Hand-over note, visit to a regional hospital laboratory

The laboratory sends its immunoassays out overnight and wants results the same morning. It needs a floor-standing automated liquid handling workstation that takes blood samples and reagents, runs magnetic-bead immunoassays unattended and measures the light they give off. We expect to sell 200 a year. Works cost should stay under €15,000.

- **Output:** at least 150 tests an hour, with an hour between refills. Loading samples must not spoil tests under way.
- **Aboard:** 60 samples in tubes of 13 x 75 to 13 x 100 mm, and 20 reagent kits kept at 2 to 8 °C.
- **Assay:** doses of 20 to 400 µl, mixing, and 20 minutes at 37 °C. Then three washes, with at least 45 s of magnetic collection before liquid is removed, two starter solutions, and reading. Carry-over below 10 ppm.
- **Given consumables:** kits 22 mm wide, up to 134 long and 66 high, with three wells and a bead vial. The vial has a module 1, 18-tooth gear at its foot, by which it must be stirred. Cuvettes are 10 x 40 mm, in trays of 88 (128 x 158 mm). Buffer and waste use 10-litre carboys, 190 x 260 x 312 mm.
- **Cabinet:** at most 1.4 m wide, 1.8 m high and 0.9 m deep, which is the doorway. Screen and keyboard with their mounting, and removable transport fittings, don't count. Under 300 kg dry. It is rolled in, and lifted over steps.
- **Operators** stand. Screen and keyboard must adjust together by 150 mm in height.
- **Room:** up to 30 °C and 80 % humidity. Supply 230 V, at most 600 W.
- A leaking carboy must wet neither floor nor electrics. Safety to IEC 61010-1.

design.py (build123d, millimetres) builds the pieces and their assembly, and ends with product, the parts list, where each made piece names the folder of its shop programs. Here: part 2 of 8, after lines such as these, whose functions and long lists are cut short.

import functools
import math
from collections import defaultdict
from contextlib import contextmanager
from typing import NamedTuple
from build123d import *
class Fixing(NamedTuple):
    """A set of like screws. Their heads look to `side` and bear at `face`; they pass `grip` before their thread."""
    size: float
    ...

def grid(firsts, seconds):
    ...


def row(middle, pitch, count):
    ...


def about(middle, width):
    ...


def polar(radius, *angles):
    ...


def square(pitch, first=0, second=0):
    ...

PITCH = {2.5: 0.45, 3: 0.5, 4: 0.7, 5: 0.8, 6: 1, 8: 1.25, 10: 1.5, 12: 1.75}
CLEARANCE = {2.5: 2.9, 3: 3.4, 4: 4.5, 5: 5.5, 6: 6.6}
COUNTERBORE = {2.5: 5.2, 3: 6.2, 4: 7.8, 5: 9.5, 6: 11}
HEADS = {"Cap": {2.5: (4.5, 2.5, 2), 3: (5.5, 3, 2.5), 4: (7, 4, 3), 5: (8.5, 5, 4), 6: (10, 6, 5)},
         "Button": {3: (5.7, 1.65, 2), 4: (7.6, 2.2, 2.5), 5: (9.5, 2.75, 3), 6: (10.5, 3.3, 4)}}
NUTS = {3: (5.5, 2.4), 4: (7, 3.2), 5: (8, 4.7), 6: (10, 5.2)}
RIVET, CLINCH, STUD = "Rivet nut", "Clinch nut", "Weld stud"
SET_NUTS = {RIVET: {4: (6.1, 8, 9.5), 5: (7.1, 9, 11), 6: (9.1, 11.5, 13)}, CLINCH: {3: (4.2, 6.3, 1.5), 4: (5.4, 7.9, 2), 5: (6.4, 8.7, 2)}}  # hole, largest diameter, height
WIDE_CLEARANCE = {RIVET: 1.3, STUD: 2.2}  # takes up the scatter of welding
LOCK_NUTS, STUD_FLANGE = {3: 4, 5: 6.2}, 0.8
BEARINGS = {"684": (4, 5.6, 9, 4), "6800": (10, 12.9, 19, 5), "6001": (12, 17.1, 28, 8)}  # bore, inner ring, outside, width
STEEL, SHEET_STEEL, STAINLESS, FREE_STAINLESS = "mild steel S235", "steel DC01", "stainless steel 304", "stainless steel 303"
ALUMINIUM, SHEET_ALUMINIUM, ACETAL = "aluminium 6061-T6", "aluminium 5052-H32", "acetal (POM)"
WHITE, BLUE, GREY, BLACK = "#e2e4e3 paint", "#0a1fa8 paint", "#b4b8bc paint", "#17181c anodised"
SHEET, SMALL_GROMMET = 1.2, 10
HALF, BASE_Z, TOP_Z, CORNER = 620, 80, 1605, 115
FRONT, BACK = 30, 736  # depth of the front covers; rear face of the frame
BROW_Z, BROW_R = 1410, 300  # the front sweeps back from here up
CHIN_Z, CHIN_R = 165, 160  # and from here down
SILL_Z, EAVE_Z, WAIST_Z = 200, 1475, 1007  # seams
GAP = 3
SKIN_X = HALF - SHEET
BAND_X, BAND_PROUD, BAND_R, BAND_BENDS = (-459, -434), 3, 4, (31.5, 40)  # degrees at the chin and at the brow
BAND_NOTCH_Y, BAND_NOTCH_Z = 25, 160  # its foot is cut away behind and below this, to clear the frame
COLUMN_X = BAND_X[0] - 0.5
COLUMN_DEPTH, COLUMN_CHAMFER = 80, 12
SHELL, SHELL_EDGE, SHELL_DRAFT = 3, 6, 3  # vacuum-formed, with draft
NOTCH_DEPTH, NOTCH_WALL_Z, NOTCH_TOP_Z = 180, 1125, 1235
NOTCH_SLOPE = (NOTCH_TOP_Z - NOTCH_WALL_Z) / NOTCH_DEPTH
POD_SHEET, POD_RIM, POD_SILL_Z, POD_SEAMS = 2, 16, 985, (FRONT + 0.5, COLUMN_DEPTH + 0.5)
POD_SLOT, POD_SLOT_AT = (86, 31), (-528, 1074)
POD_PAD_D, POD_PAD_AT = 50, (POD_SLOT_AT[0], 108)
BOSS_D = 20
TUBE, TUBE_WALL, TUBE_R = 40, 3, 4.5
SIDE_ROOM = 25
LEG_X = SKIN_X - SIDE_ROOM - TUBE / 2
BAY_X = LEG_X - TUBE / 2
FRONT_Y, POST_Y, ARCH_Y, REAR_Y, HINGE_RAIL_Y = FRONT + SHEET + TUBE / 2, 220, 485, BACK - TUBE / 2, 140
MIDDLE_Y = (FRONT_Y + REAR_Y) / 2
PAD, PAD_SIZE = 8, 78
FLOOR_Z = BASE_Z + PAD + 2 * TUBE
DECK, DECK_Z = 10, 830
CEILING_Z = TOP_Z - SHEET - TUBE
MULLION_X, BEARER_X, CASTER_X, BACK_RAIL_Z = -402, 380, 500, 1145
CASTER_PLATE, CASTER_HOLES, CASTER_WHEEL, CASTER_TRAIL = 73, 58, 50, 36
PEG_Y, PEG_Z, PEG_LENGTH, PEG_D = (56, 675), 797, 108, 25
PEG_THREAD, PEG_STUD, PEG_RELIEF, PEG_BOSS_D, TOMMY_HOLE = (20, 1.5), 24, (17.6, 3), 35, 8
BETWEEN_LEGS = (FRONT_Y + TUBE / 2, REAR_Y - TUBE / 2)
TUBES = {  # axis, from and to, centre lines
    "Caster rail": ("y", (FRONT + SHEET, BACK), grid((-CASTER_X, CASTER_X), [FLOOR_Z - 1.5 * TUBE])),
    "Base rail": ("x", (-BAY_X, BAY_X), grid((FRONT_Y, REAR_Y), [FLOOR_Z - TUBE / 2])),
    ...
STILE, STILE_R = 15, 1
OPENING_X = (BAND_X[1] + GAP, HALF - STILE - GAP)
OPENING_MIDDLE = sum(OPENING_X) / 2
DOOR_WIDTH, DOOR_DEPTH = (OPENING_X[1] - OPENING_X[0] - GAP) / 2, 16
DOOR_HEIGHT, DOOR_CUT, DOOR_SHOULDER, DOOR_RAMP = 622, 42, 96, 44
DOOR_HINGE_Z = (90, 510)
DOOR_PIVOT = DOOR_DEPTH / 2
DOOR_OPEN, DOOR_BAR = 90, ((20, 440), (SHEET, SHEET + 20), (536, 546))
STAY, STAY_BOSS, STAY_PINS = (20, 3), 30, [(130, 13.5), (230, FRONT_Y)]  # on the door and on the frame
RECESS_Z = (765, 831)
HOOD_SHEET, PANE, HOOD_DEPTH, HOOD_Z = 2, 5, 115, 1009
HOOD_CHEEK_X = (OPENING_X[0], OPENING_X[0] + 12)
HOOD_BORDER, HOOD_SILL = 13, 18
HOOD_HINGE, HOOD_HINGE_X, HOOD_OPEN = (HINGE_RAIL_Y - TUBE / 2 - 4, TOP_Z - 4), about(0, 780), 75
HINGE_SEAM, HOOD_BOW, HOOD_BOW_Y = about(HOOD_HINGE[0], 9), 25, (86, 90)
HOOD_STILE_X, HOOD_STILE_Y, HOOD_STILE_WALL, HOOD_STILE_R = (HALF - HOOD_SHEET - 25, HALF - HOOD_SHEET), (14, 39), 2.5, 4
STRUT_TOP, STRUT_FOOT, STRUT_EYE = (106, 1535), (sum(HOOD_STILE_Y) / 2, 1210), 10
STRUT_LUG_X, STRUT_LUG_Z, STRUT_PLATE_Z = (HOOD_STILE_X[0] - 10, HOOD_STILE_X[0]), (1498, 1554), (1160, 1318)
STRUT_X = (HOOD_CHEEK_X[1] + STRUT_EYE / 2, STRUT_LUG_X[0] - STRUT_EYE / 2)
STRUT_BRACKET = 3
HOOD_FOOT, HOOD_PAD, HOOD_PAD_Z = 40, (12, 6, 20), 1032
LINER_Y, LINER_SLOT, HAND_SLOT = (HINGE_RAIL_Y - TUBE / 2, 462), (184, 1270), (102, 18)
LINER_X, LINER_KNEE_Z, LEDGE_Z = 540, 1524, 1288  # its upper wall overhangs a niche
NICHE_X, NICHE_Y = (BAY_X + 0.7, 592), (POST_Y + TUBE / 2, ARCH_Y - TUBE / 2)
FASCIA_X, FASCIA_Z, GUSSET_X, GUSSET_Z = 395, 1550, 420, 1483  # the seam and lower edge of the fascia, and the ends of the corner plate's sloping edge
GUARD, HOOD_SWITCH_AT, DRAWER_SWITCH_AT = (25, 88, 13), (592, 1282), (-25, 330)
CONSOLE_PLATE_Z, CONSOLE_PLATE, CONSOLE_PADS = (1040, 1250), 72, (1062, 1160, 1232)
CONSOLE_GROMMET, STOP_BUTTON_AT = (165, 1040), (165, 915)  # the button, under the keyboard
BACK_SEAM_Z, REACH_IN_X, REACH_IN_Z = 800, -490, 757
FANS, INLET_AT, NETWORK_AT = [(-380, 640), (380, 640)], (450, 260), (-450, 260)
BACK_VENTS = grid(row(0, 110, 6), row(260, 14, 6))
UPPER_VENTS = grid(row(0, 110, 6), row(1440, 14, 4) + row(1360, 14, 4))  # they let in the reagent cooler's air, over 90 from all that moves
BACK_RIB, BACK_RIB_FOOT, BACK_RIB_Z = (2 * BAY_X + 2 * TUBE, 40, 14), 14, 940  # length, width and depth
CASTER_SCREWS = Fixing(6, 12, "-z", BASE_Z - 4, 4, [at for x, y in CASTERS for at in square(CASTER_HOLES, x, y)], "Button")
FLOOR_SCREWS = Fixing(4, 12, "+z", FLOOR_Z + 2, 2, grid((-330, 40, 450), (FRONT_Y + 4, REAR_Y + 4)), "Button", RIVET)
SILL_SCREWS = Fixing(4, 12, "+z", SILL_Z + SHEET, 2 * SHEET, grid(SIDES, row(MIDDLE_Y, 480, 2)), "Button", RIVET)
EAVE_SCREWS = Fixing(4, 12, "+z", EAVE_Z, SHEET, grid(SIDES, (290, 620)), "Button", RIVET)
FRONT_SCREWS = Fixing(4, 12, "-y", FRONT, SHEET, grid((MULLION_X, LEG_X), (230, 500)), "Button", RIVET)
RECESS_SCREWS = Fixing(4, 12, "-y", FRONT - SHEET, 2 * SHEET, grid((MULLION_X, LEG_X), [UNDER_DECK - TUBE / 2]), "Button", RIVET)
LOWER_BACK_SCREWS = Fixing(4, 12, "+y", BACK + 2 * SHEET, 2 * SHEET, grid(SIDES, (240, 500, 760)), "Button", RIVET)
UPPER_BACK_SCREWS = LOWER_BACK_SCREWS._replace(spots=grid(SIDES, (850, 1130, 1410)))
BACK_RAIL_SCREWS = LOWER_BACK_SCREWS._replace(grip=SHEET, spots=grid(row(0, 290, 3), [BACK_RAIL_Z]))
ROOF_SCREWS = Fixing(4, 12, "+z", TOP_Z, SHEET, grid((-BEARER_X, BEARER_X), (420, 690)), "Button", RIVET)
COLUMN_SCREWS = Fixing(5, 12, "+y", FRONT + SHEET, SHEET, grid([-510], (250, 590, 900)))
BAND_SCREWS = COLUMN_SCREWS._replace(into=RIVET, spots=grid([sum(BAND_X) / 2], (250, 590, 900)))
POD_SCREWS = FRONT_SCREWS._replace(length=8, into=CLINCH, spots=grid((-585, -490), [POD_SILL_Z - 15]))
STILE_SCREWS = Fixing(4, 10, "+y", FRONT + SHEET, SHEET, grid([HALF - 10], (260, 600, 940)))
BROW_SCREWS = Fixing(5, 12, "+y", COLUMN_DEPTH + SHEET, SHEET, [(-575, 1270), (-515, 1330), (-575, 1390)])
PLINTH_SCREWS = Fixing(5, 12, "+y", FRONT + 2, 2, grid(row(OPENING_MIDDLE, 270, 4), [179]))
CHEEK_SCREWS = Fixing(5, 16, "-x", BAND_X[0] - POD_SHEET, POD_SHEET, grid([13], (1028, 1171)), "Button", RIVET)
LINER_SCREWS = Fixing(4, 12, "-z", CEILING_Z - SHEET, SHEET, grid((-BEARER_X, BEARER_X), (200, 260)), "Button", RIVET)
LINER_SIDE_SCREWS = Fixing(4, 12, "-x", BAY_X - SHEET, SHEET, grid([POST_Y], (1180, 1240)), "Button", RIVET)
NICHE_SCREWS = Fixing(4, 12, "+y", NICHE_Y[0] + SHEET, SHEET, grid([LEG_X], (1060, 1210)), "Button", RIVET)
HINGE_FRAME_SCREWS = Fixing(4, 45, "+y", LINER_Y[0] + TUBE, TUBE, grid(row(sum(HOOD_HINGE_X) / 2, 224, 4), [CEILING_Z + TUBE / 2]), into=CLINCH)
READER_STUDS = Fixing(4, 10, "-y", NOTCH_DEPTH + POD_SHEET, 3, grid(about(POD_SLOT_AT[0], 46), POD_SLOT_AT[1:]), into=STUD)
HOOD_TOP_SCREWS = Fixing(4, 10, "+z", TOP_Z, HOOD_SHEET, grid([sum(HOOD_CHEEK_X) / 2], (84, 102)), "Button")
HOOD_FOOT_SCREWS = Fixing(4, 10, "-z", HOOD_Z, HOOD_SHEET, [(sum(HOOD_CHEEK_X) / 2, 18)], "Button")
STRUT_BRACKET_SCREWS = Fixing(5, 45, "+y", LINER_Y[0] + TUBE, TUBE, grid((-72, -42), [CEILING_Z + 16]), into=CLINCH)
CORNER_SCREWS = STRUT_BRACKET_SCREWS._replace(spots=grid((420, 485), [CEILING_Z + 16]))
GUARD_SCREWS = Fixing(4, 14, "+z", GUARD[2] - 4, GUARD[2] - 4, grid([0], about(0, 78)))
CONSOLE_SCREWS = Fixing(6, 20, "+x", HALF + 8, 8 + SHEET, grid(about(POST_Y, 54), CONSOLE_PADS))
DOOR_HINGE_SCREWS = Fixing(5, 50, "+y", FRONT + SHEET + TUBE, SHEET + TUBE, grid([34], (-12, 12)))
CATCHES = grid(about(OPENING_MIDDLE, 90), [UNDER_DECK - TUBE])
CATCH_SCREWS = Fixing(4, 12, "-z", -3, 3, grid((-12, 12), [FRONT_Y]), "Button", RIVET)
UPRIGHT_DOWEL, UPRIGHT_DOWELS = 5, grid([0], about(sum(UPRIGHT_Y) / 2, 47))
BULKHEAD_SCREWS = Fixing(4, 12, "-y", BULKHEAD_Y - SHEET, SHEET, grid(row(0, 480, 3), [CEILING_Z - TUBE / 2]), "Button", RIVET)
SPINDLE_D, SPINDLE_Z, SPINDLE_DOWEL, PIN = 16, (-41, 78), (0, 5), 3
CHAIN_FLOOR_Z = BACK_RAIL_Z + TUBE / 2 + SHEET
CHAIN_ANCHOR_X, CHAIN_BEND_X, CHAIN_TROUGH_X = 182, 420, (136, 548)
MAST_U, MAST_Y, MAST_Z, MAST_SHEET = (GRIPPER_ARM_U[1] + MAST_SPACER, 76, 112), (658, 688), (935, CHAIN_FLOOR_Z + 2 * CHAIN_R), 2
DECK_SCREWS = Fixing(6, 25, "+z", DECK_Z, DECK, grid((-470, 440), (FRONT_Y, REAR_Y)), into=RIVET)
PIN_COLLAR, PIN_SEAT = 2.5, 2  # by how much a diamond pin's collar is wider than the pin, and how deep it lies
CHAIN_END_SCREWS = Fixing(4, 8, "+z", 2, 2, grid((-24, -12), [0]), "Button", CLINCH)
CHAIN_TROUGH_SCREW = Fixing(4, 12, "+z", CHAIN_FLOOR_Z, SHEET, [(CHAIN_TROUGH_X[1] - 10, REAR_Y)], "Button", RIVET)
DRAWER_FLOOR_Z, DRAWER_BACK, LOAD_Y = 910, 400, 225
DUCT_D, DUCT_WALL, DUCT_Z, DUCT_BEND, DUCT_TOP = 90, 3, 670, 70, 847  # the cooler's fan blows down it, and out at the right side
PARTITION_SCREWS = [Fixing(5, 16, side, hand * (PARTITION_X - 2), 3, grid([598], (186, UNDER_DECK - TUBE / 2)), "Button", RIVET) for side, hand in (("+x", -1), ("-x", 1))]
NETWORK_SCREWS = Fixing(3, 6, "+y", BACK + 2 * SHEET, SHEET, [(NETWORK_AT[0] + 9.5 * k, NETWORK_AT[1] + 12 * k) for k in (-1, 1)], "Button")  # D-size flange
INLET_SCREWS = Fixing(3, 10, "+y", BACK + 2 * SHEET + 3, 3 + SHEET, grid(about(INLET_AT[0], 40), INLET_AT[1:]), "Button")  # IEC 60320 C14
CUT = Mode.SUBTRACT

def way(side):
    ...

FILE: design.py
def spot(axis, level, point):
    values = list(point[:2])
    values.insert("xyz".index(axis[-1]), level)
    return Vector(*values)


def across(axis, level):
    return {"x": Plane.YZ.offset(level), "y": Plane.XZ.offset(-level), "z": Plane.XY.offset(level)}[axis]


def facing(point, z, x=None):
    """The place at `point` whose own z and x look to those sides."""
    return Plane(point, x_dir=way(x or ("+y" if z[-1] == "x" else "+x")), z_dir=way(z)).location


def oblong(first, second, radius=0):
    return [(first[0], second[0], radius), (first[1], second[0], radius), (first[1], second[1], radius), (first[0], second[1], radius)]


def pointed(first, second, key, radius):
    """An oblong whose two far corners are cut off."""
    (left, right), (near, far) = first, second
    return [(x, y, radius) for x, y in ((left, near), (right, near), (right, far - key), (right - key, far), (left + key, far), (left, far - key))]


def outline(plane, corners):
    """A sketch through corners; a third number rounds that corner."""
    with BuildSketch(plane) as sketch:
        Polygon(*[corner[:2] for corner in corners], align=None)
        for corner in corners:
            if len(corner) > 2 and corner[2]:
                fillet(sketch.vertices().sort_by_distance((*corner[:2], 0))[0], corner[2])
    return sketch.sketch


def prism(axis, span, corners, mode=Mode.ADD):
    extrude(outline(across(axis, min(span)), corners), abs(span[1] - span[0]), dir=way(axis), mode=mode)


def block(x, y, z, mode=Mode.ADD):
    prism("z", z, oblong(x, y), mode)


def rounds(axis, span, diameter, centres=((0, 0),), mode=Mode.ADD):
    with Locations(*[facing(spot(axis, sum(span) / 2, centre), axis) for centre in centres]):
        Cylinder(diameter / 2, abs(span[1] - span[0]), mode=mode)


def holes(axis, span, diameter, centres=((0, 0),)):
    rounds(axis, span, diameter, centres, CUT)


def slots(axis, span, length, width, centres, angle=0, mode=CUT):
    with BuildSketch(across(axis, min(span))) as sketch:
        with Locations(*centres):
            SlotOverall(length, width, rotation=angle)
    extrude(sketch.sketch, abs(span[1] - span[0]), dir=way(axis), mode=mode)


def turned(profile, mode=Mode.ADD):
    """A body of revolution about z, from (diameter, z) corners."""
    revolve(outline(Plane.XZ, [(d / 2, *rest) for d, *rest in profile]), Axis.Z, mode=mode)


def hexagon(span, flats, mode=Mode.ADD):
    prism("z", span, polar(flats / math.sqrt(3), *range(0, 360, 60)), mode)


def depth_of(fixing, *depths):
    """Levels at these depths under the heads."""
    return tuple(fixing.face + (depth if fixing.side[0] == "-" else -depth) for depth in depths)


def seats(fixing, depth, side):
    """Places on a fixing's axes, so deep under its heads, that look to one side."""
    return [facing(spot(side, *depth_of(fixing, depth), at), side) for at in fixing.spots]


def clearance_holes(*fixings):
    for f in fixings:
        holes(f.side[1], depth_of(f, 0, f.grip), f.size + WIDE_CLEARANCE[f.into] if f.into in WIDE_CLEARANCE else CLEARANCE[f.size], f.spots)


def counterbores(fixing, depth):
    holes(fixing.side[1], depth_of(fixing, -depth, 0), COUNTERBORE[fixing.size], fixing.spots)


def tapped_through(thickness, *fixings):
    """Threads through a wall, or the holes for the nuts that are set in it."""
    for f in fixings:
        holes(f.side[1], depth_of(f, f.grip, f.grip + thickness), SET_NUTS[f.into][f.size][0] if f.into else f.size, f.spots)


def tapped_blind(*fixings):
    """Threads two pitches past the screws' tips, in core holes three pitches deeper."""
    for f in fixings:
        pitch = PITCH[f.size]
        holes(f.side[1], depth_of(f, f.grip, f.length + 2 * pitch), f.size, f.spots)
        holes(f.side[1], depth_of(f, f.grip, f.length + 5 * pitch), f.size - pitch, f.spots)


def turn_at(before, corner, after):
    return math.copysign(1, (corner - before).cross(after - corner).Z)


def bent(axis, span, path, thickness):
    """Sheet bent along a path that runs on the outside of its first bend; a third number is a bend's inner radius."""
    points = [Vector(*corner[:2]) for corner in path]
    hand = turn_at(*points[:3])
    normals = [Vector(0, 0, hand).cross((b - a).normalized()) for a, b in zip(points, points[1:])]
    near, far = [], []
    for k, point in enumerate(points):
        before, after = normals[max(k - 1, 0)], normals[min(k, len(normals) - 1)]
        other = point + (before + after) * (thickness / (1 + before.dot(after)))
        radii = (0, 0)
        if 0 < k < len(points) - 1:
            inner = path[k][2] if len(path[k]) > 2 else thickness
            radii = (inner + thickness, inner) if turn_at(*points[k - 1:k + 2]) == hand else (inner, inner + thickness)
        near.append((point.X, point.Y, radii[0]))
        far.append((other.X, other.Y, radii[1]))
    prism(axis, span, near + far[::-1])


def flange(axis, span, corner, back, tip, thickness=SHEET):
    """An edge flange from the outer corner to the tip, relieved at both ends; `back` points from the corner into the sheet."""
    relief = 2.5 * thickness
    corner, back = Vector(*corner), Vector(*back)
    rise = (Vector(*tip) - corner).normalized() * thickness
    root = corner + back * relief
    prism(axis, span, [tuple(p)[:2] for p in (corner, root, root + rise, corner + rise)], CUT)
    bent(axis, (min(span) + relief, max(span) - relief), [tuple(root)[:2], tuple(corner)[:2], tip], thickness)


def thread(size, start, end, male=False, pitch=None):
    return {"male": male, "d": size, "pitch": pitch or PITCH[size], "from": list(start), "to": list(end)}


def threads_for(fixing, depth):
    """The tapped holes that a bought unit has for a fixing."""
    return [thread(fixing.size, *[spot(fixing.side, level, at) for level in depth_of(fixing, fixing.grip, fixing.grip + depth)]) for at in fixing.spots]


# The parts list
PIECES = {}


def made(name, material, finish, **more):
    PIECES[name] = {"folder": name.lower().replace(" ", "_"), "material": material, "finish": finish, **more}
    return functools.cache


def bought(name, sold_as, finish, grams, **more):
    PIECES[name] = {"bought": sold_as, "finish": finish, "grams": grams, **more}
    return functools.cache


# ---- Standard parts ----

@functools.cache
def make_screw(head, size, length):
    diameter, height, key = HEADS[head][size]
    crown = [(diameter, 0.9 * height), (0.9 * diameter, height)] if head == "Cap" else [(diameter, 0.2 * height), (0.8 * diameter, 0.65 * height), (0.48 * diameter, height)]
    with BuildPart() as screw:
        turned([(0, -length), (size, -length), (size, 0), (diameter, 0), *crown, (0, height)])
        hexagon((0.45 * height, height), key, CUT)
    return screw.part


@functools.cache
def make_set_screw(size, length):
    with BuildPart() as screw:
        turned([(0, -length), (0.76 * size, -length), (size, 0.12 * size - length), (size, 0), (0, 0)])
        hexagon((-size / 2, 0), size / 2, CUT)
    return screw.part


@functools.cache
def make_nut(size):
    flats, height = NUTS[size]
    with BuildPart() as nut:
        hexagon((0, height), flats)
        holes("z", (0, height), size)
    return nut.part


@functools.cache
def make_ring(bore, diameter, height):
    """A washer, a dowel or one ring of a ball bearing."""
    with BuildPart() as ring:
        turned([(bore, 0), (diameter, 0), (diameter, height), (bore, height)])
    return ring.part


@functools.cache
def make_lock_nut(size):
    flats, height = NUTS[size]
    with BuildPart() as nut:
        hexagon((0, height), flats)
        turned([(size, height), (0.94 * flats, height), (0.8 * flats, LOCK_NUTS[size]), (size, LOCK_NUTS[size])])
        holes("z", (0, height), size)
    return nut.part


@functools.cache
def make_rivet_nut(size):
    """As set in the frame's tube. Its thin head sinks flush, and is left out"""
    hole, bulge, length = SET_NUTS[RIVET][size]
    with BuildPart() as nut:
        turned([(size, 0), (hole, 0), (hole, -TUBE_WALL), (bulge, -TUBE_WALL), (bulge, -TUBE_WALL - 1), (hole, -TUBE_WALL - 1), (hole, -length), (size, -length)])
    return nut.part


@functools.cache
def make_clinch_nut(size):
    shank, diameter, height = SET_NUTS[CLINCH][size]
    with BuildPart() as nut:
        turned([(size, -0.9), (shank, -0.9), (shank, 0), (diameter, 0), (diameter, height), (size, height)])
    return nut.part


def weld_stud(flange):
    with BuildPart() as stud:
        turned([(0, 0), (flange, 0), (flange, STUD_FLANGE), (4, STUD_FLANGE), (4, 10), (0, 10)])
    return stud.part


STUD_THREAD = [thread(4, (0, 0, 1), (0, 0, 10), male=True)]


@bought("Weld stud", "weld stud ISO 13918 PT M4 x 10", "steel", 1, material=STEEL, threads=STUD_THREAD)
def make_weld_stud():
    return weld_stud(5.5)


@bought("Flange nut", "serrated flange nut DIN 6923 M4", "zinc steel", 1.2, material=STEEL, threads=[thread(4, (0, 0, 0), (0, 0, 4.6))])
def make_flange_nut():
    with BuildPart() as nut:
        hexagon((0, 4.6), NUTS[4][0])
        turned([(0, 0), (10, 0), (10, 0.8), (7, 1.6), (0, 1.6)])
        holes("z", (0, 4.6), 4)
    return nut.part


@bought("Thumb screw", "knurled thumb screw DIN 464 M3 x 6", "stainless steel", 3.5, threads=[thread(3, (0, 0, 0), (0, 0, -6), male=True)])
def make_thumb_screw():
    with BuildPart() as screw:
        turned([(0, -6), (3, -6), (3, 0), (6, 0), (6, 5), (12, 5), (12, 7.5), (0, 7.5)])
    return screw.part


def diamond_pin(size, length, shank):
    """The second pin of a pair. Above its shank it bears only on two lands, which look across the line between the pins.

    Its collar lies shut in a counterbore of the deck.
    """
    land, flank = size / 15, 0.3 * size
    with BuildPart() as pin:
        rounds("z", (0, length), size)
        rounds("z", (shank - PIN_SEAT, shank - 0.2), size + PIN_COLLAR)
        for hand in (-1, 1):
            prism("z", (shank, length), [(-size / 2, hand * land), (0, hand * flank), (size / 2, hand * land), (size / 2, hand * size), (-size / 2, hand * size)], CUT)
    return pin.part


@bought("Small diamond pin", "hardened diamond locating pin 3 x 10 with collar and press-in shank", "steel", 0.5, material="bearing steel 100Cr6")
def make_small_diamond_pin():
    return diamond_pin(PIN, 10, 6)


@bought("Diamond pin", "hardened diamond locating pin 5 x 20 with collar and press-in shank", "steel", 2.6, material="bearing steel 100Cr6")
def make_diamond_pin():
    return diamond_pin(UPRIGHT_DOWEL, 20, DECK)


def make_bearing_ring(number, ring):
    bore, split, outside, width = BEARINGS[number]
    return make_ring(bore, split, width) if ring == "inner" else make_ring(split + 0.1, outside, width)


# ---- Frame ----

def shifted(fixing, *places):
    """A unit's fixing, as the piece sees it that carries the unit at these places."""
    ends = [[(place * Pos(spot(fixing.side, fixing.face, at) + way(fixing.side) * k)).position for k in (0, 1)] for place in places for at in fixing.spots]
    head, out = ends[0][0], ends[0][1] - ends[0][0]
    side = max((sign + axis for sign in "+-" for axis in "xyz"), key=lambda s: way(s).dot(out))
    spots = [tuple(v for v, axis in zip(end[0], "xyz") if axis != side[1]) for end in ends]
    return fixing._replace(side=side, face=head.dot(way(side[1])), spots=spots)


DOOR_HINGES = [[facing((x, 0, SILL_Z + z), up, inward) for z in DOOR_HINGE_Z] for x, up, inward in zip(OPENING_X, ("+z", "-z"), ("+x", "-x"))]
ALL_HINGE_SCREWS = shifted(DOOR_HINGE_SCREWS, *DOOR_HINGES[0], *DOOR_HINGES[1])
ALL_CATCH_SCREWS = shifted(CATCH_SCREWS, *[Pos(x, 0, z) for x, z in CATCHES])
HOOD_SWITCH, HOOD_MAGNET = facing(spot("y", LINER_Y[0], HOOD_SWITCH_AT), "-y"), facing(spot("y", HOOD_BOW_Y[1], HOOD_SWITCH_AT), "+y")
HOOD_SWITCH_SCREWS = shifted(GUARD_SCREWS._replace(length=16, grip=GUARD_SCREWS.grip + SHEET), HOOD_SWITCH)
LEFT_STRUT_SCREWS = shifted(STRUT_BRACKET_SCREWS, Pos(STRUT_X[0], 0, 0))
CHAIN_ANCHOR, CHAIN_TOW = Pos(CHAIN_ANCHOR_X, REAR_Y, CHAIN_FLOOR_Z), Pos(MAST_U[2], REAR_Y, MAST_Z[1])
CHAIN_ANCHOR_SCREWS = shifted(CHAIN_END_SCREWS._replace(length=12, grip=CHAIN_END_SCREWS.grip + SHEET, into=RIVET), CHAIN_ANCHOR)


def tube_centres(name):
    axis, span, lines = TUBES[name]
    return [spot(axis, sum(span) / 2, line) for line in lines]


def frame_fixings():
    return (FLOOR_SCREWS, SILL_SCREWS, EAVE_SCREWS, FRONT_SCREWS, RECESS_SCREWS, LOWER_BACK_SCREWS, UPPER_BACK_SCREWS, ROOF_SCREWS, LINER_SCREWS,
            LINER_SIDE_SCREWS, NICHE_SCREWS, ALL_CATCH_SCREWS, DECK_SCREWS, BULKHEAD_SCREWS, *PARTITION_SCREWS, BACK_RAIL_SCREWS, CHAIN_ANCHOR_SCREWS, CHAIN_TROUGH_SCREW)


def frame_tube(name):
    """A length of frame tube about its middle, with the holes of all screws that land on any of its copies, or else with a vent."""
    axis, span, _ = TUBES[name]
    length, tapped, drilled = about(0, span[1] - span[0]), frame_fixings(), []
    with BuildPart() as tube:
        prism(axis, length, oblong(about(0, TUBE), about(0, TUBE), TUBE_R))
        reach = tube.part.bounding_box().max
        prism(axis, length, oblong(about(0, TUBE - 2 * TUBE_WALL), about(0, TUBE - 2 * TUBE_WALL), TUBE_R - TUBE_WALL), CUT)
        for fixing in (*tapped, ALL_HINGE_SCREWS, HINGE_FRAME_SCREWS, LEFT_STRUT_SCREWS, CORNER_SCREWS):
            for centre in tube_centres(name):
                own = shifted(fixing, Pos(-centre))
                entry = depth_of(own, own.grip if fixing in tapped else 0)[0]
                own = own._replace(spots=[at for at in own.spots if all(abs(v) < r + 0.01 for v, r in zip(spot(own.side, entry, at), reach))])
                if own.spots and fixing in tapped:
                    tapped_through(TUBE_WALL, own)
                elif own.spots:
                    clearance_holes(own)
                drilled += own.spots
        if not drilled:
            holes("x", (TUBE / 2 - TUBE_WALL, TUBE / 2), 4.5)
    return tube.part


@made("Caster rail", STEEL, GREY)
def make_caster_rail():
    return frame_tube("Caster rail")


@made("Base rail", STEEL, GREY)
def make_base_rail():
    return frame_tube("Base rail")


@made("Front leg", STEEL, GREY)
def make_front_leg():
    return frame_tube("Front leg")


@made("Rear leg", STEEL, GREY)
def make_rear_leg():
    return frame_tube("Rear leg")


@made("Sill rail", STEEL, GREY)
def make_sill_rail():
    return frame_tube("Sill rail")


@made("Mullion", STEEL, GREY)
def make_mullion():
    return frame_tube("Mullion")


@made("Deck rail", STEEL, GREY)
def make_deck_rail():
    return frame_tube("Deck rail")


@made("Back rail", STEEL, GREY)
def make_back_rail():
    return frame_tube("Back rail")


@made("Side rail", STEEL, GREY)
def make_side_rail():
    return frame_tube("Side rail")


@made("Frame post", STEEL, GREY)
def make_frame_post():
    return frame_tube("Frame post")


@made("Eave rail", STEEL, GREY)
def make_eave_rail():
    return frame_tube("Eave rail")


@made("Arch stub", STEEL, GREY)
def make_arch_stub():
    return frame_tube("Arch stub")


@made("Top rail", STEEL, GREY)
def make_top_rail():
    return frame_tube("Top rail")


@made("Roof bearer", STEEL, GREY)
def make_roof_bearer():
    return frame_tube("Roof bearer")


@made("Hinge rail", STEEL, GREY)
def make_hinge_rail():
    return frame_tube("Hinge rail")


@made("Caster pad", STEEL, GREY)
def make_caster_pad():
    with BuildPart() as pad:
        prism("z", (0, PAD), oblong(about(0, PAD_SIZE), about(0, PAD_SIZE), 5))
        holes("z", (0, PAD), CASTER_SCREWS.size, square(CASTER_HOLES))
    return pad.part

@made("Peg boss", STEEL, GREY, threads=[thread(PEG_THREAD[0], (0, 0, SIDE_ROOM + SHEET), (0, 0, 0), pitch=PEG_THREAD[1])])
def make_peg_boss():
    """It spans the tube's face, so that its weld loads the side walls. Its nose comes through the panel and takes the peg's shoulder."""
    with BuildPart() as boss:
        turned([(PEG_THREAD[0], 0), (PEG_BOSS_D, 0), (PEG_BOSS_D, SIDE_ROOM), (PEG_D, SIDE_ROOM), (PEG_D, SIDE_ROOM + SHEET), (PEG_THREAD[0], SIDE_ROOM + SHEET)])
    return boss.part


@made("Carrying peg", "alloy steel 42CrMo4+QT", "zinc steel", threads=[thread(PEG_THREAD[0], (0, 0, -PEG_RELIEF[1]), (0, 0, -PEG_STUD), male=True, pitch=PEG_THREAD[1])])
def make_carrying_peg():
    """Quenched and tempered to at least 1000 MPa, so that two pegs can carry. Its coating is zinc flake, since plating could make it brittle."""
    neck, size, (root, relief) = PEG_LENGTH - 28, PEG_THREAD[0], PEG_RELIEF
    with BuildPart() as peg:
        turned([(0, -PEG_STUD), (size - 2.4, -PEG_STUD), (size, 1.2 - PEG_STUD), (size, -relief), (root, -relief), (root, 0), (PEG_D - 1, 0), (PEG_D, 0.5), (PEG_D, neck),
                (19, neck), (19, neck + 16), (PEG_D, neck + 16), (PEG_D, PEG_LENGTH - 1.5), (PEG_D - 3, PEG_LENGTH), (0, PEG_LENGTH)])
        holes("y", about(0, PEG_D), TOMMY_HOLE, [(0, neck - 12)])  # for the bar that tightens it
    return peg.part


@made("Console pad", STEEL, GREY)
def make_console_pad():
    with BuildPart() as pad:
        block((SKIN_X - SIDE_ROOM, SKIN_X), about(POST_Y, CONSOLE_PLATE), about(0, SIDE_ROOM))
        tapped_blind(shifted(CONSOLE_SCREWS, Pos(0, 0, -CONSOLE_PADS[0])))
    return pad.part


CASTER = "levelling caster GD-60F, 250 kg"


@bought("Caster body", CASTER, "#e6e3da paint", 480, material="aluminium A380")
def make_caster_body():
    with BuildPart() as body:
        turned([(0, 14), (66, 14, 3), (70, 38, 6), (62, 44), (62, 69, 3), (0, 69)])
        prism("y", (-21, 21), [(10, 14), (CASTER_TRAIL + 12, 14, 9), (CASTER_TRAIL + 12, 44, 12), (24, 68), (10, 68)])
        holes("y", (-14, 14), CASTER_WHEEL + 4, [(CASTER_TRAIL, CASTER_WHEEL / 2)])
        rounds("y", (-23, 23), 8, [(CASTER_TRAIL, CASTER_WHEEL / 2)])
        block((-40, 6), (-24, 24), (45, 61), CUT)
    return body.part


@bought("Caster plate", CASTER, "zinc steel", 220, material=STEEL)
def make_caster_plate():
    with BuildPart() as plate:
        prism("z", (BASE_Z - 4, BASE_Z), oblong(about(0, CASTER_PLATE), about(0, CASTER_PLATE), 6))
        rounds("z", (69, BASE_Z - 4), 56)
        holes("z", (BASE_Z - 4, BASE_Z), 7, square(CASTER_HOLES))
    return plate.part


@bought("Caster wheel", CASTER, "black plastic", 60, material="PA6")
def make_caster_wheel():
    with BuildPart() as wheel:
        rounds("y", (-12.5, 12.5), CASTER_WHEEL, [(CASTER_TRAIL, CASTER_WHEEL / 2)])
        fillet(wheel.edges().filter_by(GeomType.CIRCLE), 3)
        holes("y", (-12.5, 12.5), 8, [(CASTER_TRAIL, CASTER_WHEEL / 2)])
    return wheel.part


@bought("Caster thumbwheel", CASTER, "#a8281c plastic", 20, material="PA6")
def make_caster_thumbwheel():
    with BuildPart() as wheel:
        with Locations((-14, 0, 52)):
            Cylinder(19, 14)
            with PolarLocations(20, 12):
                Cylinder(3, 14, mode=CUT)
    return wheel.part


@bought("Caster foot", CASTER, "black plastic", 70, material="PA6")
def make_caster_foot():
    with BuildPart() as foot:
        rounds("z", (0, 14), 44, [(-12, 0)])
        chamfer(foot.edges().sort_by(Axis.Z)[-1], 4)
    return foot.part


# ---- Panels ----

def side_flanges(hand):
    """The rear, top and bottom flanges that both side panels have, with their holes."""
    skin, inner = hand * HALF, hand * (LEG_X - 12)
    flange("z", (SILL_Z, EAVE_Z), (skin, BACK + SHEET), (0, -1), (inner, BACK + SHEET))
    flange("y", (BETWEEN_LEGS[0] + 6, BETWEEN_LEGS[1] - 6), (skin, SILL_Z), (0, 1), (inner, SILL_Z))
    flange("y", (POST_Y + TUBE / 2 + 6, BETWEEN_LEGS[1] - 6), (skin, EAVE_Z), (0, -1), (inner, EAVE_Z))
    prism("z", (EAVE_Z - SHEET, EAVE_Z), oblong(about(hand * LEG_X, TUBE + 12), about(ARCH_Y, TUBE + 12), 4), CUT)
    holes("x", (skin, hand * SKIN_X), PEG_D + 2, grid(PEG_Y, [PEG_Z]))
    clearance_holes(SILL_SCREWS, EAVE_SCREWS, FRONT_SCREWS, RECESS_SCREWS, LOWER_BACK_SCREWS, UPPER_BACK_SCREWS, ALL_HINGE_SCREWS)


def notch_ceiling(y, above=0):
    """Height of the notch's sloping ceiling at y, or of a face that lies so far above it."""
    return NOTCH_TOP_Z - NOTCH_SLOPE * y + above * math.hypot(1, NOTCH_SLOPE)


@made("Left side panel", SHEET_STEEL, WHITE)
def make_left_side_panel():
    rim = NOTCH_DEPTH + POD_RIM
    brow = notch_ceiling(COLUMN_DEPTH, POD_RIM)
    with BuildPart() as panel:
        prism("x", (-HALF, -SKIN_X), [(FRONT, SILL_Z), (BACK + SHEET, SILL_Z), (BACK + SHEET, EAVE_Z), (COLUMN_DEPTH, EAVE_Z), (COLUMN_DEPTH, brow),
                                      (rim, notch_ceiling(rim, POD_RIM)), (rim, POD_SILL_Z), (FRONT, POD_SILL_Z)])
        flange("z", (SILL_Z, POD_SILL_Z), (-HALF, FRONT), (0, 1), (MULLION_X + TUBE / 2, FRONT))
        flange("z", (brow - GAP, EAVE_Z), (-HALF, COLUMN_DEPTH), (0, 1), (-498, COLUMN_DEPTH))
        side_flanges(-1)
        clearance_holes(COLUMN_SCREWS, BAND_SCREWS, POD_SCREWS, BROW_SCREWS)
    return panel.part


@made("Right side panel", SHEET_STEEL, WHITE)
def make_right_side_panel():
    with BuildPart() as panel:
        prism("x", (SKIN_X, HALF), [(FRONT, SILL_Z), (BACK + SHEET, SILL_Z), (BACK + SHEET, EAVE_Z), (HOOD_DEPTH + GAP, EAVE_Z),
                                    (HOOD_DEPTH + GAP, WAIST_Z - GAP, 2), (FRONT, WAIST_Z - GAP)])
        flange("z", (SILL_Z, WAIST_Z - GAP), (HALF, FRONT), (0, 1), (BAY_X + 1, FRONT))
        side_flanges(1)
        clearance_holes(STILE_SCREWS, CONSOLE_SCREWS)
        holes("x", (SKIN_X, HALF), 25, [CONSOLE_GROMMET])
        holes("x", (SKIN_X, HALF), 22.3, [STOP_BUTTON_AT])  # IEC 60947-5-1, 22 mm
        for rise in row(0, 11, 7):  # the reagent cooler's outlet
            slots("x", (SKIN_X, HALF), round(math.sqrt((DUCT_D - 2 * DUCT_WALL) ** 2 - 4 * rise ** 2)), 8, [(LOAD_Y, DUCT_Z + rise)])
    return panel.part


@made("Skirt", SHEET_STEEL, WHITE)
def make_skirt():
    wrap = math.radians(66)
    reach = CORNER * math.tan(wrap / 2)
    knee = BASE_Z + CORNER - reach
    span = about(MIDDLE_Y, BACK - FRONT - SHEET)
    with BuildPart() as skirt:
        bent("y", span, [(HALF, SILL_Z), (HALF, knee, CORNER - SHEET), (HALF - (reach + 5) * math.sin(wrap), knee - (reach + 5) * math.cos(wrap))], SHEET)
        flange("y", (BETWEEN_LEGS[0] + 6, BETWEEN_LEGS[1] - 6), (HALF, SILL_Z), (0, -1), (LEG_X - 12, SILL_Z))
        clearance_holes(SILL_SCREWS)
    return skirt.part


@made("Roof", SHEET_STEEL, WHITE)
def make_roof():
    with BuildPart() as roof:
        bent("y", (COLUMN_DEPTH + 1, BACK + SHEET), [(-HALF, EAVE_Z + 2), (-HALF, TOP_Z, CORNER - SHEET), (HALF, TOP_Z, CORNER - SHEET), (HALF, EAVE_Z + 2)], SHEET)
        block((BAND_X[1], HALF + 1), (0, HINGE_SEAM[1] + 0.5), (EAVE_Z, TOP_Z + 1), CUT)
        clearance_holes(ROOF_SCREWS)
    return roof.part


@made("Lower back panel", SHEET_STEEL, WHITE)
def make_lower_back_panel():
    sheet = (BACK + SHEET, BACK + 2 * SHEET)
    with BuildPart() as panel:
        prism("y", sheet, [(-HALF, BASE_Z, CORNER), (HALF, BASE_Z, CORNER), (HALF, BACK_SEAM_Z - 1, 2), (-HALF, BACK_SEAM_Z - 1, 2)])
        slots("y", sheet, 90, 6, BACK_VENTS + [(x, z) for x, middle in FANS for z in row(middle, 10, 9)])
        prism("y", sheet, oblong(about(INLET_AT[0], 29), about(INLET_AT[1], 57), 1), CUT)
        holes("y", sheet, 24, [NETWORK_AT])
        clearance_holes(LOWER_BACK_SCREWS, ALL_FAN_SCREWS, INLET_SCREWS, NETWORK_SCREWS)
    return panel.part


@made("Upper back panel", SHEET_STEEL, WHITE)
def make_upper_back_panel():
    sheet = (BACK + SHEET, BACK + 2 * SHEET)
    with BuildPart() as panel:
        prism("y", sheet, [(-HALF, BACK_SEAM_Z + 1, 2), (HALF, BACK_SEAM_Z + 1, 2), (HALF, TOP_Z, CORNER), (-HALF, TOP_Z, CORNER)])
        slots("y", sheet, 90, 6, UPPER_VENTS)
        clearance_holes(UPPER_BACK_SCREWS, BACK_RAIL_SCREWS)
    return panel.part


@made("Back rib", SHEET_STEEL, WHITE)
def make_back_rib():
    """A hat section, spot-welded outside the panel along the gripper's way: a push of 100 N bends the panel by under half of the 3.2 that it stands clear."""
    (length, width, depth), face = BACK_RIB, BACK + 2 * SHEET
    low, high = about(BACK_RIB_Z, width)
    with BuildPart() as rib:
        bent("x", about(0, length), [(face, low - BACK_RIB_FOOT), (face, low), (face + depth, low), (face + depth, high), (face, high), (face, high + BACK_RIB_FOOT)], SHEET)
    return rib.part


@made("Cabinet floor", SHEET_STEEL, GREY)
def make_cabinet_floor():
    sheet, edge, mouth = FLOOR_SCREWS.grip, BAY_X - 6, MULLION_X + TUBE / 2 + 6
    with BuildPart() as floor:
        prism("z", (FLOOR_Z, FLOOR_Z + sheet), [(mouth, FRONT), (edge, FRONT), (edge, BACK - 2, 3), (-edge, BACK - 2, 3), (-edge, BETWEEN_LEGS[0] + 6, 3), (mouth, BETWEEN_LEGS[0] + 6, 3)])
        flange("x", (mouth, edge), (FRONT, FLOOR_Z), (1, 0), (FRONT, SILL_Z - GAP), sheet)
        clearance_holes(FLOOR_SCREWS, PLINTH_SCREWS)
    return floor.part


@made("Liner", SHEET_STEEL, WHITE)
def make_liner():
    """Ceiling with its fascia, sloping corner, and the right wall, which steps back under a ledge."""
    with BuildPart() as liner:
        bent("y", LINER_Y, [(-480, CEILING_Z), (FASCIA_X, CEILING_Z), (LINER_X, LINER_KNEE_Z), (LINER_X, LEDGE_Z), (BAY_X, LEDGE_Z), (BAY_X, WAIST_Z + 1)], SHEET)
        block(about(BAY_X, 2 * GAP), (NICHE_Y[0] + GAP, LINER_Y[1]), (WAIST_Z, LEDGE_Z), CUT)
        flange("x", about(0, 2 * (FASCIA_X - 2 * GAP)), (LINER_Y[0], CEILING_Z), (1, 0), (LINER_Y[0], FASCIA_Z))
        clearance_holes(LINER_SCREWS, LINER_SIDE_SCREWS)
        slots("x", (BAY_X - SHEET, BAY_X), *HAND_SLOT, [LINER_SLOT])
    return liner.part


@made("Liner jamb", SHEET_STEEL, WHITE)
def make_liner_jamb():
    sheet, edge, foot, top = (LINER_Y[0], LINER_Y[0] + SHEET), SKIN_X - 2, WAIST_Z + 1, GUSSET_Z - GAP
    with BuildPart() as jamb:
        prism("y", sheet, [(BAY_X, foot), (edge, foot, 2), (edge, top, 2), (LINER_X, top), (LINER_X, LEDGE_Z, 2), (BAY_X, LEDGE_Z)])
        clearance_holes(HOOD_SWITCH_SCREWS)
        holes("y", sheet, 11, [HOOD_SWITCH_AT])
    return jamb.part


@made("Liner niche", SHEET_STEEL, WHITE)
def make_liner_niche():
    (mouth, back), heights = NICHE_X, (WAIST_Z + 1, LEDGE_Z)
    with BuildPart() as niche:
        block((back - SHEET, back), NICHE_Y, heights)
        for y, z, inward in zip(NICHE_Y, heights, (1, -1)):
            flange("z", heights, (back, y), (0, inward), (mouth, y))
            flange("y", NICHE_Y, (back, z), (0, inward), (mouth, z))
        clearance_holes(NICHE_SCREWS)
    return niche.part


@made("Corner plate", SHEET_STEEL, WHITE)
def make_corner_plate():
    """It closes the corner between fascia and jamb, and carries the right gas spring."""
    edge, top = HALF - 6, TOP_Z - 6
    with BuildPart() as plate:
        prism("y", (LINER_Y[0] - STRUT_BRACKET, LINER_Y[0]), [(FASCIA_X, FASCIA_Z, 2), (GUSSET_X, FASCIA_Z, 10), (LINER_X, GUSSET_Z, 10), (edge, GUSSET_Z, 2),
                                                             (edge, top, CORNER - 6), (FASCIA_X, top, 2)])
        tapped_through(STRUT_BRACKET, CORNER_SCREWS)
    return plate.part


# ---- Column, band and plinth ----

def side_view(inset, level):
    """All that lies behind the front face, less `inset`, as a sketch across x."""
    brow, chin = math.radians(55), math.radians(50)
    top = (BROW_R - (BROW_R - inset) * math.cos(brow), BROW_Z + (BROW_R - inset) * math.sin(brow))
    foot = (CHIN_R - (CHIN_R - inset) * math.cos(chin), CHIN_Z - (CHIN_R - inset) * math.sin(chin))
    with BuildSketch(across("x", level)) as sketch:
        with BuildLine():
            Line((inset, CHIN_Z), (inset, BROW_Z))
            TangentArc((inset, BROW_Z), top, tangent=(0, 1))
            Polyline(top, (BACK, top[1]), (BACK, foot[1]), foot)
            TangentArc((inset, CHIN_Z), foot, tangent=(0, -1))
        make_face()
    return sketch.sketch


def behind_front(inset, mode=Mode.INTERSECT):
    return extrude(side_view(inset, -2 * HALF), 4 * HALF, dir=way("x"), mode=mode)


def cover_body(front_view, depth, inset, past):
    """A drafted body from the front face back to `depth` and `past` it; front_view(inset) is its outline at that depth."""
    lean = math.tan(math.radians(SHELL_DRAFT))
    loft([outline(across("y", y), front_view(inset + (depth - y) * lean)) for y in (-1, depth + past)], ruled=True)
    behind_front(inset)


def front_edges(body, inset, where):
    """The edges of the swept front face whose middles pass a test."""
    fronts = [face for face in body.faces() if abs(face.normal_at().X) < 1e-3 and face.normal_at().Y < -0.6]
    edges = [edge for face in fronts for edge in face.edges()]
    return [edge for edge in edges if edges.count(edge) == 1 and where(edge @ 0.5)]


def column_chamfer(inset):
    return COLUMN_CHAMFER - inset * (2 - math.sqrt(2))


def lower_column_body(inset, past=20):
    def front_view(less):
        return [(less - HALF, BASE_Z + less, CORNER - less), (COLUMN_X + past - less, BASE_Z + less), (COLUMN_X + past - less, WAIST_Z - less), (less - HALF, WAIST_Z - less)]
    with BuildPart() as body:
        cover_body(front_view, FRONT, inset, past)
        chamfer(front_edges(body, inset, lambda p: p.X < COLUMN_X and p.Z < POD_SILL_Z), column_chamfer(inset))
    return body.part


def upper_column_body(inset, past=20):
    def front_view(less):
        return [(less - HALF, WAIST_Z), (COLUMN_X + past - less, WAIST_Z), (COLUMN_X + past - less, TOP_Z - less), (less - HALF, TOP_Z - less, CORNER - less)]
    with BuildPart() as body:
        cover_body(front_view, COLUMN_DEPTH, inset, past)
        chamfer(front_edges(body, inset, lambda p: p.X < COLUMN_X and p.Z > NOTCH_WALL_Z), column_chamfer(inset))
        prism("x", (-2 * HALF, 0), [(-9, notch_ceiling(-9, inset)), (NOTCH_DEPTH, notch_ceiling(NOTCH_DEPTH, inset)), (NOTCH_DEPTH, 0), (-9, 0)], CUT)
    return body.part


def plinth_body(inset, past=20):
    def front_view(less):
        return [(OPENING_X[0] - past + less, BASE_Z + less), (HALF - less, BASE_Z + less, CORNER - 8 - less), (HALF - less, SILL_Z - GAP - less, SHELL_EDGE + 4 - less),
                (OPENING_X[0] - past + less, SILL_Z - GAP - less)]
    with BuildPart() as body:
        cover_body(front_view, FRONT, inset, past)
        fillet(front_edges(body, inset, lambda p: p.X > OPENING_X[0]), SHELL_EDGE - inset)
    return body.part


def column_cover(inside, depth):
    with BuildPart() as cover:
        add(inside)
        offset(amount=SHELL)
        add(inside, mode=CUT)
        block((-2 * HALF, COLUMN_X), (-1, depth), (0, 2 * TOP_Z), Mode.INTERSECT)
    return cover.part


@made("Lower column", "ABS", WHITE)
def make_lower_column():
    return column_cover(lower_column_body(SHELL), FRONT - 0.5)


@made("Upper column", "ABS", WHITE)
def make_upper_column():
    return column_cover(upper_column_body(SHELL), COLUMN_DEPTH - 0.5)


@made("Plinth", "ABS", WHITE)
def make_plinth():
    with BuildPart() as plinth:
        add(plinth_body(0))
        add(plinth_body(SHELL, 25), mode=CUT)
        block((OPENING_X[0], 2 * HALF), (-1, FRONT - 0.5), (0, SILL_Z), Mode.INTERSECT)
    return plinth.part


def cover_boss(length):
    with BuildPart() as boss:
        rounds("z", (-length, 0), BOSS_D)
        tapped_blind(COLUMN_SCREWS._replace(side="+z", face=SHEET, spots=[(0, 0)]))
    return boss.part


@made("Short boss", "ABS", "white plastic")
def make_short_boss():
    return cover_boss(FRONT - SHELL)


@made("Long boss", "ABS", "white plastic")
def make_long_boss():
    return cover_boss(COLUMN_DEPTH - SHELL)


@made("Pod", SHEET_STEEL, WHITE)
def make_pod():
    front, left = FRONT + SHEET, POD_SHEET - HALF
    with BuildPart() as pod:
        bent("x", (left, BAND_X[0] - POD_SHEET), [(front, POD_SILL_Z - 24), (front, WAIST_Z), (NOTCH_DEPTH, WAIST_Z), (NOTCH_DEPTH, NOTCH_WALL_Z),
                                                  (POD_SEAMS[1], notch_ceiling(POD_SEAMS[1]))], POD_SHEET)
        block((left, left + GAP), (front, front + POD_SHEET), (0, POD_SILL_Z + GAP), CUT)
        slots("y", (NOTCH_DEPTH, NOTCH_DEPTH + POD_SHEET), *POD_SLOT, [POD_SLOT_AT], 90)
        holes("z", (WAIST_Z - POD_SHEET, WAIST_Z), POD_PAD_D, [POD_PAD_AT])
        tapped_through(POD_SHEET, POD_SCREWS)
    return pod.part


@bought("Pod pad", "closed rubber grommet for a 50 mm hole", "grey rubber", 10, material="rubber")
def make_pod_pad():
    """A bottle stands on it to be scanned."""
    with BuildPart() as pad:
        add(grommet(POD_PAD_D, POD_SHEET))
        rounds("z", (POD_SHEET, POD_SHEET + 2), POD_PAD_D)
    return pad.part


def round_the_notch(width, sill):
    """An outline that runs so far outside the notch, from its lower seam to its upper one."""
    deep, (lower, upper) = NOTCH_DEPTH + width, POD_SEAMS
    return [(lower, sill), (deep, sill), (deep, notch_ceiling(deep, width)), (upper, notch_ceiling(upper, width))]


@made("Pod rim", SHEET_STEEL, WHITE)
def make_pod_rim():
    with BuildPart() as rim:
        prism("x", (-HALF, POD_SHEET - HALF), round_the_notch(POD_RIM - 1, POD_SILL_Z + 1) + round_the_notch(0, WAIST_Z)[::-1])
    return rim.part


@made("Pod cheek", SHEET_STEEL, WHITE)
def make_pod_cheek():
    lower, upper = POD_SEAMS
    mouth = [(upper, notch_ceiling(upper, -0.5)), (1, notch_ceiling(1, -0.5)), (1, WAIST_Z + 0.5), (lower, WAIST_Z + 0.5)]
    with BuildPart() as cheek:
        prism("x", (BAND_X[0] - POD_SHEET, BAND_X[0]), round_the_notch(POD_SHEET, WAIST_Z - POD_SHEET) + mouth)
        clearance_holes(CHEEK_SCREWS)
    return cheek.part


@bought("Barcode reader", "barcode reader module 5 V with window and flange", "black plastic", 70, material="ABS")
def make_barcode_reader():
    wall = READER_STUDS.face
    with BuildPart() as reader:
        for depth, wider in ((READER_STUDS.grip, 28), (14, 4)):
            prism("y", (wall, wall + depth), oblong(about(POD_SLOT_AT[0], POD_SLOT[1] + wider), about(POD_SLOT_AT[1], POD_SLOT[0] + 6), 3))
        clearance_holes(READER_STUDS)
        slots("y", (NOTCH_DEPTH + 0.5, wall), POD_SLOT[0] - 1, POD_SLOT[1] - 1, [POD_SLOT_AT], 90, Mode.ADD)
    return reader.part


BAND_SECTION, BAND_MIDDLE = (BAND_X[1] - BAND_X[0], FRONT + BAND_PROUD), (sum(BAND_X) / 2, (FRONT - BAND_PROUD) / 2)
BAND_NOTCH = oblong((BAND_NOTCH_Y, 2 * FRONT), (BASE_Z - 20, BAND_NOTCH_Z), 6)
BAND_ENDS = [Pos(BAND_MIDDLE[0], radius, z) * Rot(turn, 0, 0) * Pos(0, BAND_MIDDLE[1] - radius, 0)
             for radius, z, turn in ((CHIN_R, CHIN_Z, BAND_BENDS[0]), (BROW_R, BROW_Z, -BAND_BENDS[1]))]


def band_outline(inset):
    return oblong(*[about(0, size - 2 * inset) for size in BAND_SECTION], BAND_R - inset)


@made("Band", "aluminium 6063-T6", BLUE)
def make_band():
    """A hollow extrusion, bent to the sweep of the front."""
    foot, top = BAND_ENDS
    with BuildPart() as band:
        with BuildLine() as path:
            straight = Line((*BAND_MIDDLE, CHIN_Z), (*BAND_MIDDLE, BROW_Z))
            TangentArc(straight @ 0, foot.position, tangent=way("-z"))
            TangentArc(straight @ 1, top.position, tangent=way("+z"))
        for inset, mode in ((0, Mode.ADD), (TUBE_WALL, CUT)):
            sweep(outline(Plane(foot), band_outline(inset)), path.wire(), mode=mode)
        prism("x", BAND_X, BAND_NOTCH, CUT)
        tapped_through(TUBE_WALL, BAND_SCREWS, CHEEK_SCREWS)
    return band.part


@made("Band cap", SHEET_ALUMINIUM, BLUE)
def make_band_cap():
    with BuildPart() as cap:
        prism("z", (-TUBE_WALL, 0), band_outline(TUBE_WALL + 0.1))
    return cap.part


# ---- Doors: a door's datum is its outer, lower front corner ----

@made("Left door", SHEET_STEEL, WHITE)
def make_left_door():
    low = DOOR_HEIGHT - DOOR_CUT
    with BuildPart() as door:
        prism("y", (0, SHEET), [(0, 0), (DOOR_WIDTH, 0), (DOOR_WIDTH, low), (DOOR_SHOULDER + DOOR_RAMP, low, 35), (DOOR_SHOULDER, DOOR_HEIGHT, 15), (0, DOOR_HEIGHT)])
        flange("z", (0, DOOR_HEIGHT), (0, 0), (1, 0), (0, DOOR_DEPTH))
        flange("z", (0, low), (DOOR_WIDTH, 0), (-1, 0), (DOOR_WIDTH, DOOR_DEPTH))
        flange("x", (0, DOOR_WIDTH), (0, 0), (0, 1), (DOOR_DEPTH, 0))
        flange("x", (0, DOOR_SHOULDER - 8), (0, DOOR_HEIGHT), (0, -1), (DOOR_DEPTH, DOOR_HEIGHT))
        flange("x", (DOOR_SHOULDER + DOOR_RAMP + 16, DOOR_WIDTH), (0, low), (0, -1), (DOOR_DEPTH / 2, low))
    return door.part


@made("Right door", SHEET_STEEL, WHITE)
def make_right_door():
    with BuildPart() as door:
        mirror(make_left_door(), Plane.YZ)
    return door.part


@made("Door stile", "aluminium 6063-T6", WHITE)
def make_door_stile():
    with BuildPart() as stile:
        prism("z", (SILL_Z, WAIST_Z - GAP), oblong((HALF - STILE, HALF), (0, FRONT), STILE_R))
        tapped_blind(STILE_SCREWS)
    return stile.part


@made("Recess strip", SHEET_STEEL, BLUE)
def make_recess_strip():
    with BuildPart() as strip:
        block(OPENING_X, (FRONT - SHEET, FRONT), RECESS_Z)
        flange("x", about(OPENING_MIDDLE, 900), (FRONT, RECESS_Z[0]), (0, 1), (DOOR_DEPTH + 2, RECESS_Z[0]))
        clearance_holes(RECESS_SCREWS)
    return strip.part


@made("Door bar", STEEL, WHITE)
def make_door_bar():
    with BuildPart() as bar:
        block(*DOOR_BAR)
        holes("z", DOOR_BAR[2], 6, STAY_PINS[:1])
    return bar.part


def stay_reach(angle):
    """From pin to pin, with the door so far open."""
    pivot = Vector(DOOR_PIVOT, DOOR_PIVOT)
    return (pivot + (Vector(STAY_PINS[0]) - pivot).rotate(Axis.Z, -angle) - Vector(STAY_PINS[1])).length


@made("Door stay", STAINLESS, "stainless steel")
def make_door_stay():
    (width, thickness), eye, near, far = STAY, 8.3, stay_reach(0) - 3, stay_reach(DOOR_OPEN) - 0.15
    with BuildPart() as stay:
        slots("z", (0, thickness), far + width, width, [(far / 2, 0)], mode=Mode.ADD)
        holes("z", (0, thickness), eye)
        slots("z", (0, thickness), far - near + eye, eye, [((near + far) / 2, 0)])
    return stay.part


@bought("Stay screw", "slotted shoulder screw DIN 923 M6 x 4, zinc plated", "zinc steel", 6, material=STEEL, threads=[thread(6, (0, 0, 0), (0, 0, -9), male=True)])
def make_stay_screw():
    with BuildPart() as screw:
        turned([(0, -9), (6, -9), (6, 0), (8, 0), (8, 4), (13, 4), (13, 7.1), (0, 7.1)])
        block((-7, 7), about(0, 1.6), (5.5, 7.1), CUT)
    return screw.part


DOOR_HINGE = "concealed cabinet hinge, 105 degrees, weld-on leaf"


@bought("Door hinge block", DOOR_HINGE, "steel", 90, material=STEEL, threads=threads_for(DOOR_HINGE_SCREWS, 12))
def make_door_hinge_block():
    with BuildPart() as hinge:
        block((24, 44), (FRONT - 12, FRONT), (-20, 20))
        prism("z", (-8, 8), [(DOOR_PIVOT, 4), (26, 4, 3), (26, FRONT), (DOOR_DEPTH + 4, FRONT), (DOOR_DEPTH + 4, 12), (DOOR_PIVOT, 12)])
        rounds("z", (-8, 8), 8, [(DOOR_PIVOT, DOOR_PIVOT)])
        rounds("z", (-18, 18), 4.95, [(DOOR_PIVOT, DOOR_PIVOT)])
        tapped_through(12, DOOR_HINGE_SCREWS)
    return hinge.part


@bought("Door hinge leaf", DOOR_HINGE, "steel", 30, material=STEEL)
def make_door_hinge_leaf():
    with BuildPart() as leaf:
        block((3.5, 32), (SHEET, SHEET + 2), (-18, 18))
        for span in ((-18, -8.1), (8.1, 18)):
            prism("z", span, [(3.5, SHEET), (12.5, SHEET), (12.5, 12.5, 4), (3.5, 12.5, 4)])
        holes("z", (-18, 18), 5, [(DOOR_PIVOT, DOOR_PIVOT)])
    return leaf.part


@bought("Door catch", "magnetic door catch, 40 N, with angle foot", "white plastic", 35)
def make_door_catch():
    with BuildPart() as catch:
        prism("x", (-20, 20), [(FRONT_Y + 10, 0), (FRONT + 4, 0), (FRONT + 4, -20), (SHEET, -20), (SHEET, -34), (FRONT + 9, -34), (FRONT + 9, -3), (FRONT_Y + 10, -3)])
        clearance_holes(CATCH_SCREWS)
    return catch.part


# ---- Hood ----

def hood_outline(left, foot, inset):
    return [(left, foot), (HALF - inset, foot), (HALF - inset, TOP_Z - inset, CORNER - inset), (left, TOP_Z - inset)]


def front_sheet(corners, inset, thickness):
    """Sheet that follows the swept front, `inset` behind it, cut square to an outline."""
    with BuildPart(mode=Mode.PRIVATE) as mould:
        prism("y", (-1, 2 * HOOD_DEPTH), corners)
        behind_front(inset)
    for face in mould.faces():
        if face.normal_at(face.vertices()[0].center()).Y < -0.6:
            thicken(face, -thickness)


@made("Hood bezel", SHEET_STEEL, WHITE)
def make_hood_bezel():
    foot = HOOD_Z + 3 * HOOD_SHEET
    with BuildPart() as bezel:
        front_sheet(hood_outline(HOOD_CHEEK_X[1], foot, HOOD_SHEET) + hood_outline(HOOD_CHEEK_X[1], HOOD_Z + HOOD_SILL, HOOD_BORDER)[::-1], 0, HOOD_SHEET)
        bent("x", (HOOD_CHEEK_X[1], HALF - HOOD_SHEET), [(0, foot), (0, HOOD_Z), (HOOD_FOOT, HOOD_Z)], HOOD_SHEET)
        block(HOOD_CHEEK_X, (10, HOOD_FOOT), (HOOD_Z, HOOD_Z + HOOD_SHEET))
        clearance_holes(HOOD_FOOT_SCREWS)
    return bezel.part

@made("Hood rim", SHEET_STEEL, WHITE)
def make_hood_rim():
    with BuildPart() as mould:
        prism("y", (-1, HOOD_DEPTH), hood_outline(HOOD_CHEEK_X[0], HOOD_Z, HOOD_SHEET))
        behind_front(0)
    with BuildPart() as rim:
        for face in mould.faces():
            normal = face.normal_at()
            if abs(normal.Y) < 1e-3 and normal.X + normal.Z > 0.9:
                thicken(face, HOOD_SHEET)
        block((HOOD_HINGE_X[0] - 2, HOOD_HINGE_X[1] + 2), HINGE_SEAM, about(TOP_Z, 10), CUT)
        clearance_holes(HOOD_TOP_SCREWS)
    return rim.part


@made("Hood pane", "acrylic", "#0030f0 clear")
def make_hood_pane():
    with BuildPart() as pane:
        front_sheet(hood_outline(HOOD_CHEEK_X[1] + 0.5, HOOD_Z + 5, 5), HOOD_SHEET, PANE)
    return pane.part


@made("Hood cheek", ALUMINIUM, BLUE)
def make_hood_cheek():
    foot, top = HOOD_Z + HOOD_SHEET, TOP_Z - HOOD_SHEET
    with BuildPart() as cheek:
        prism("x", HOOD_CHEEK_X, [(-9, foot), (HOOD_FOOT, foot), (HOOD_FOOT, 1470, 200), (HOOD_DEPTH - 4, 1575), (HOOD_DEPTH - 4, top), (-9, top)])
        behind_front(-BAND_PROUD)
        holes("x", HOOD_CHEEK_X, 6, [STRUT_FOOT])
        tapped_blind(HOOD_TOP_SCREWS, HOOD_FOOT_SCREWS)
    return cheek.part


@made("Hood stile", STEEL, WHITE)
def make_hood_stile():
    wall, span = HOOD_STILE_WALL, (HOOD_Z + 12, 1460)
    with BuildPart() as stile:
        prism("z", span, oblong(HOOD_STILE_X, HOOD_STILE_Y, HOOD_STILE_R))
        prism("z", span, oblong(*[(low + wall, high - wall) for low, high in (HOOD_STILE_X, HOOD_STILE_Y)], HOOD_STILE_R - wall), CUT)
    return stile.part


@made("Hood bow", STEEL, WHITE)
def make_hood_bow():
    """A rib inside the rim. It carries the gas springs' thrust to the hinge, and the guard magnet at its foot"""
    left, (low, high), pad = HOOD_CHEEK_X[1] + 1, about(HOOD_SWITCH_AT[1], GUARD[1] + 10), HOOD_SWITCH_AT[0] - 15
    outer, inner = (hood_outline(left, low, HOOD_SHEET + inset) for inset in (0, HOOD_BOW))
    with BuildPart() as bow:
        prism("y", HOOD_BOW_Y, outer[1:] + inner[:1:-1] + [(inner[1][0], high + 16), (pad, high), (pad, low, 4)])
        tapped_through(HOOD_BOW_Y[1] - HOOD_BOW_Y[0], shifted(GUARD_SCREWS, HOOD_MAGNET))
    return bow.part


@made("Strut plate", STEEL, WHITE)
def make_strut_plate():
    with BuildPart() as plate:
        block(STRUT_LUG_X, HOOD_STILE_Y, STRUT_PLATE_Z)
        holes("x", STRUT_LUG_X, 6, [STRUT_FOOT])
    return plate.part


@made("Strut lug", STEEL, WHITE)
def make_strut_lug():
    face = LINER_Y[0] - STRUT_BRACKET
    with BuildPart() as lug:
        block(STRUT_LUG_X, (face - 20, face), STRUT_LUG_Z)
        holes("x", STRUT_LUG_X, 6, [STRUT_TOP])
    return lug.part


@made("Stay boss", STEEL, GREY, threads=[thread(6, (0, 0, STAY_BOSS), (0, 0, STAY_BOSS - 11))])
def make_stay_boss():
    with BuildPart() as boss:
        turned([(0, 0), (16, 0), (16, STAY_BOSS - 0.5), (15, STAY_BOSS), (0, STAY_BOSS)])
        tapped_blind(Fixing(6, 9, "+z", STAY_BOSS, 0, [(0, 0)]))
    return boss.part


PIANO_HINGE = "stainless piano hinge 50 x 2 x 780"
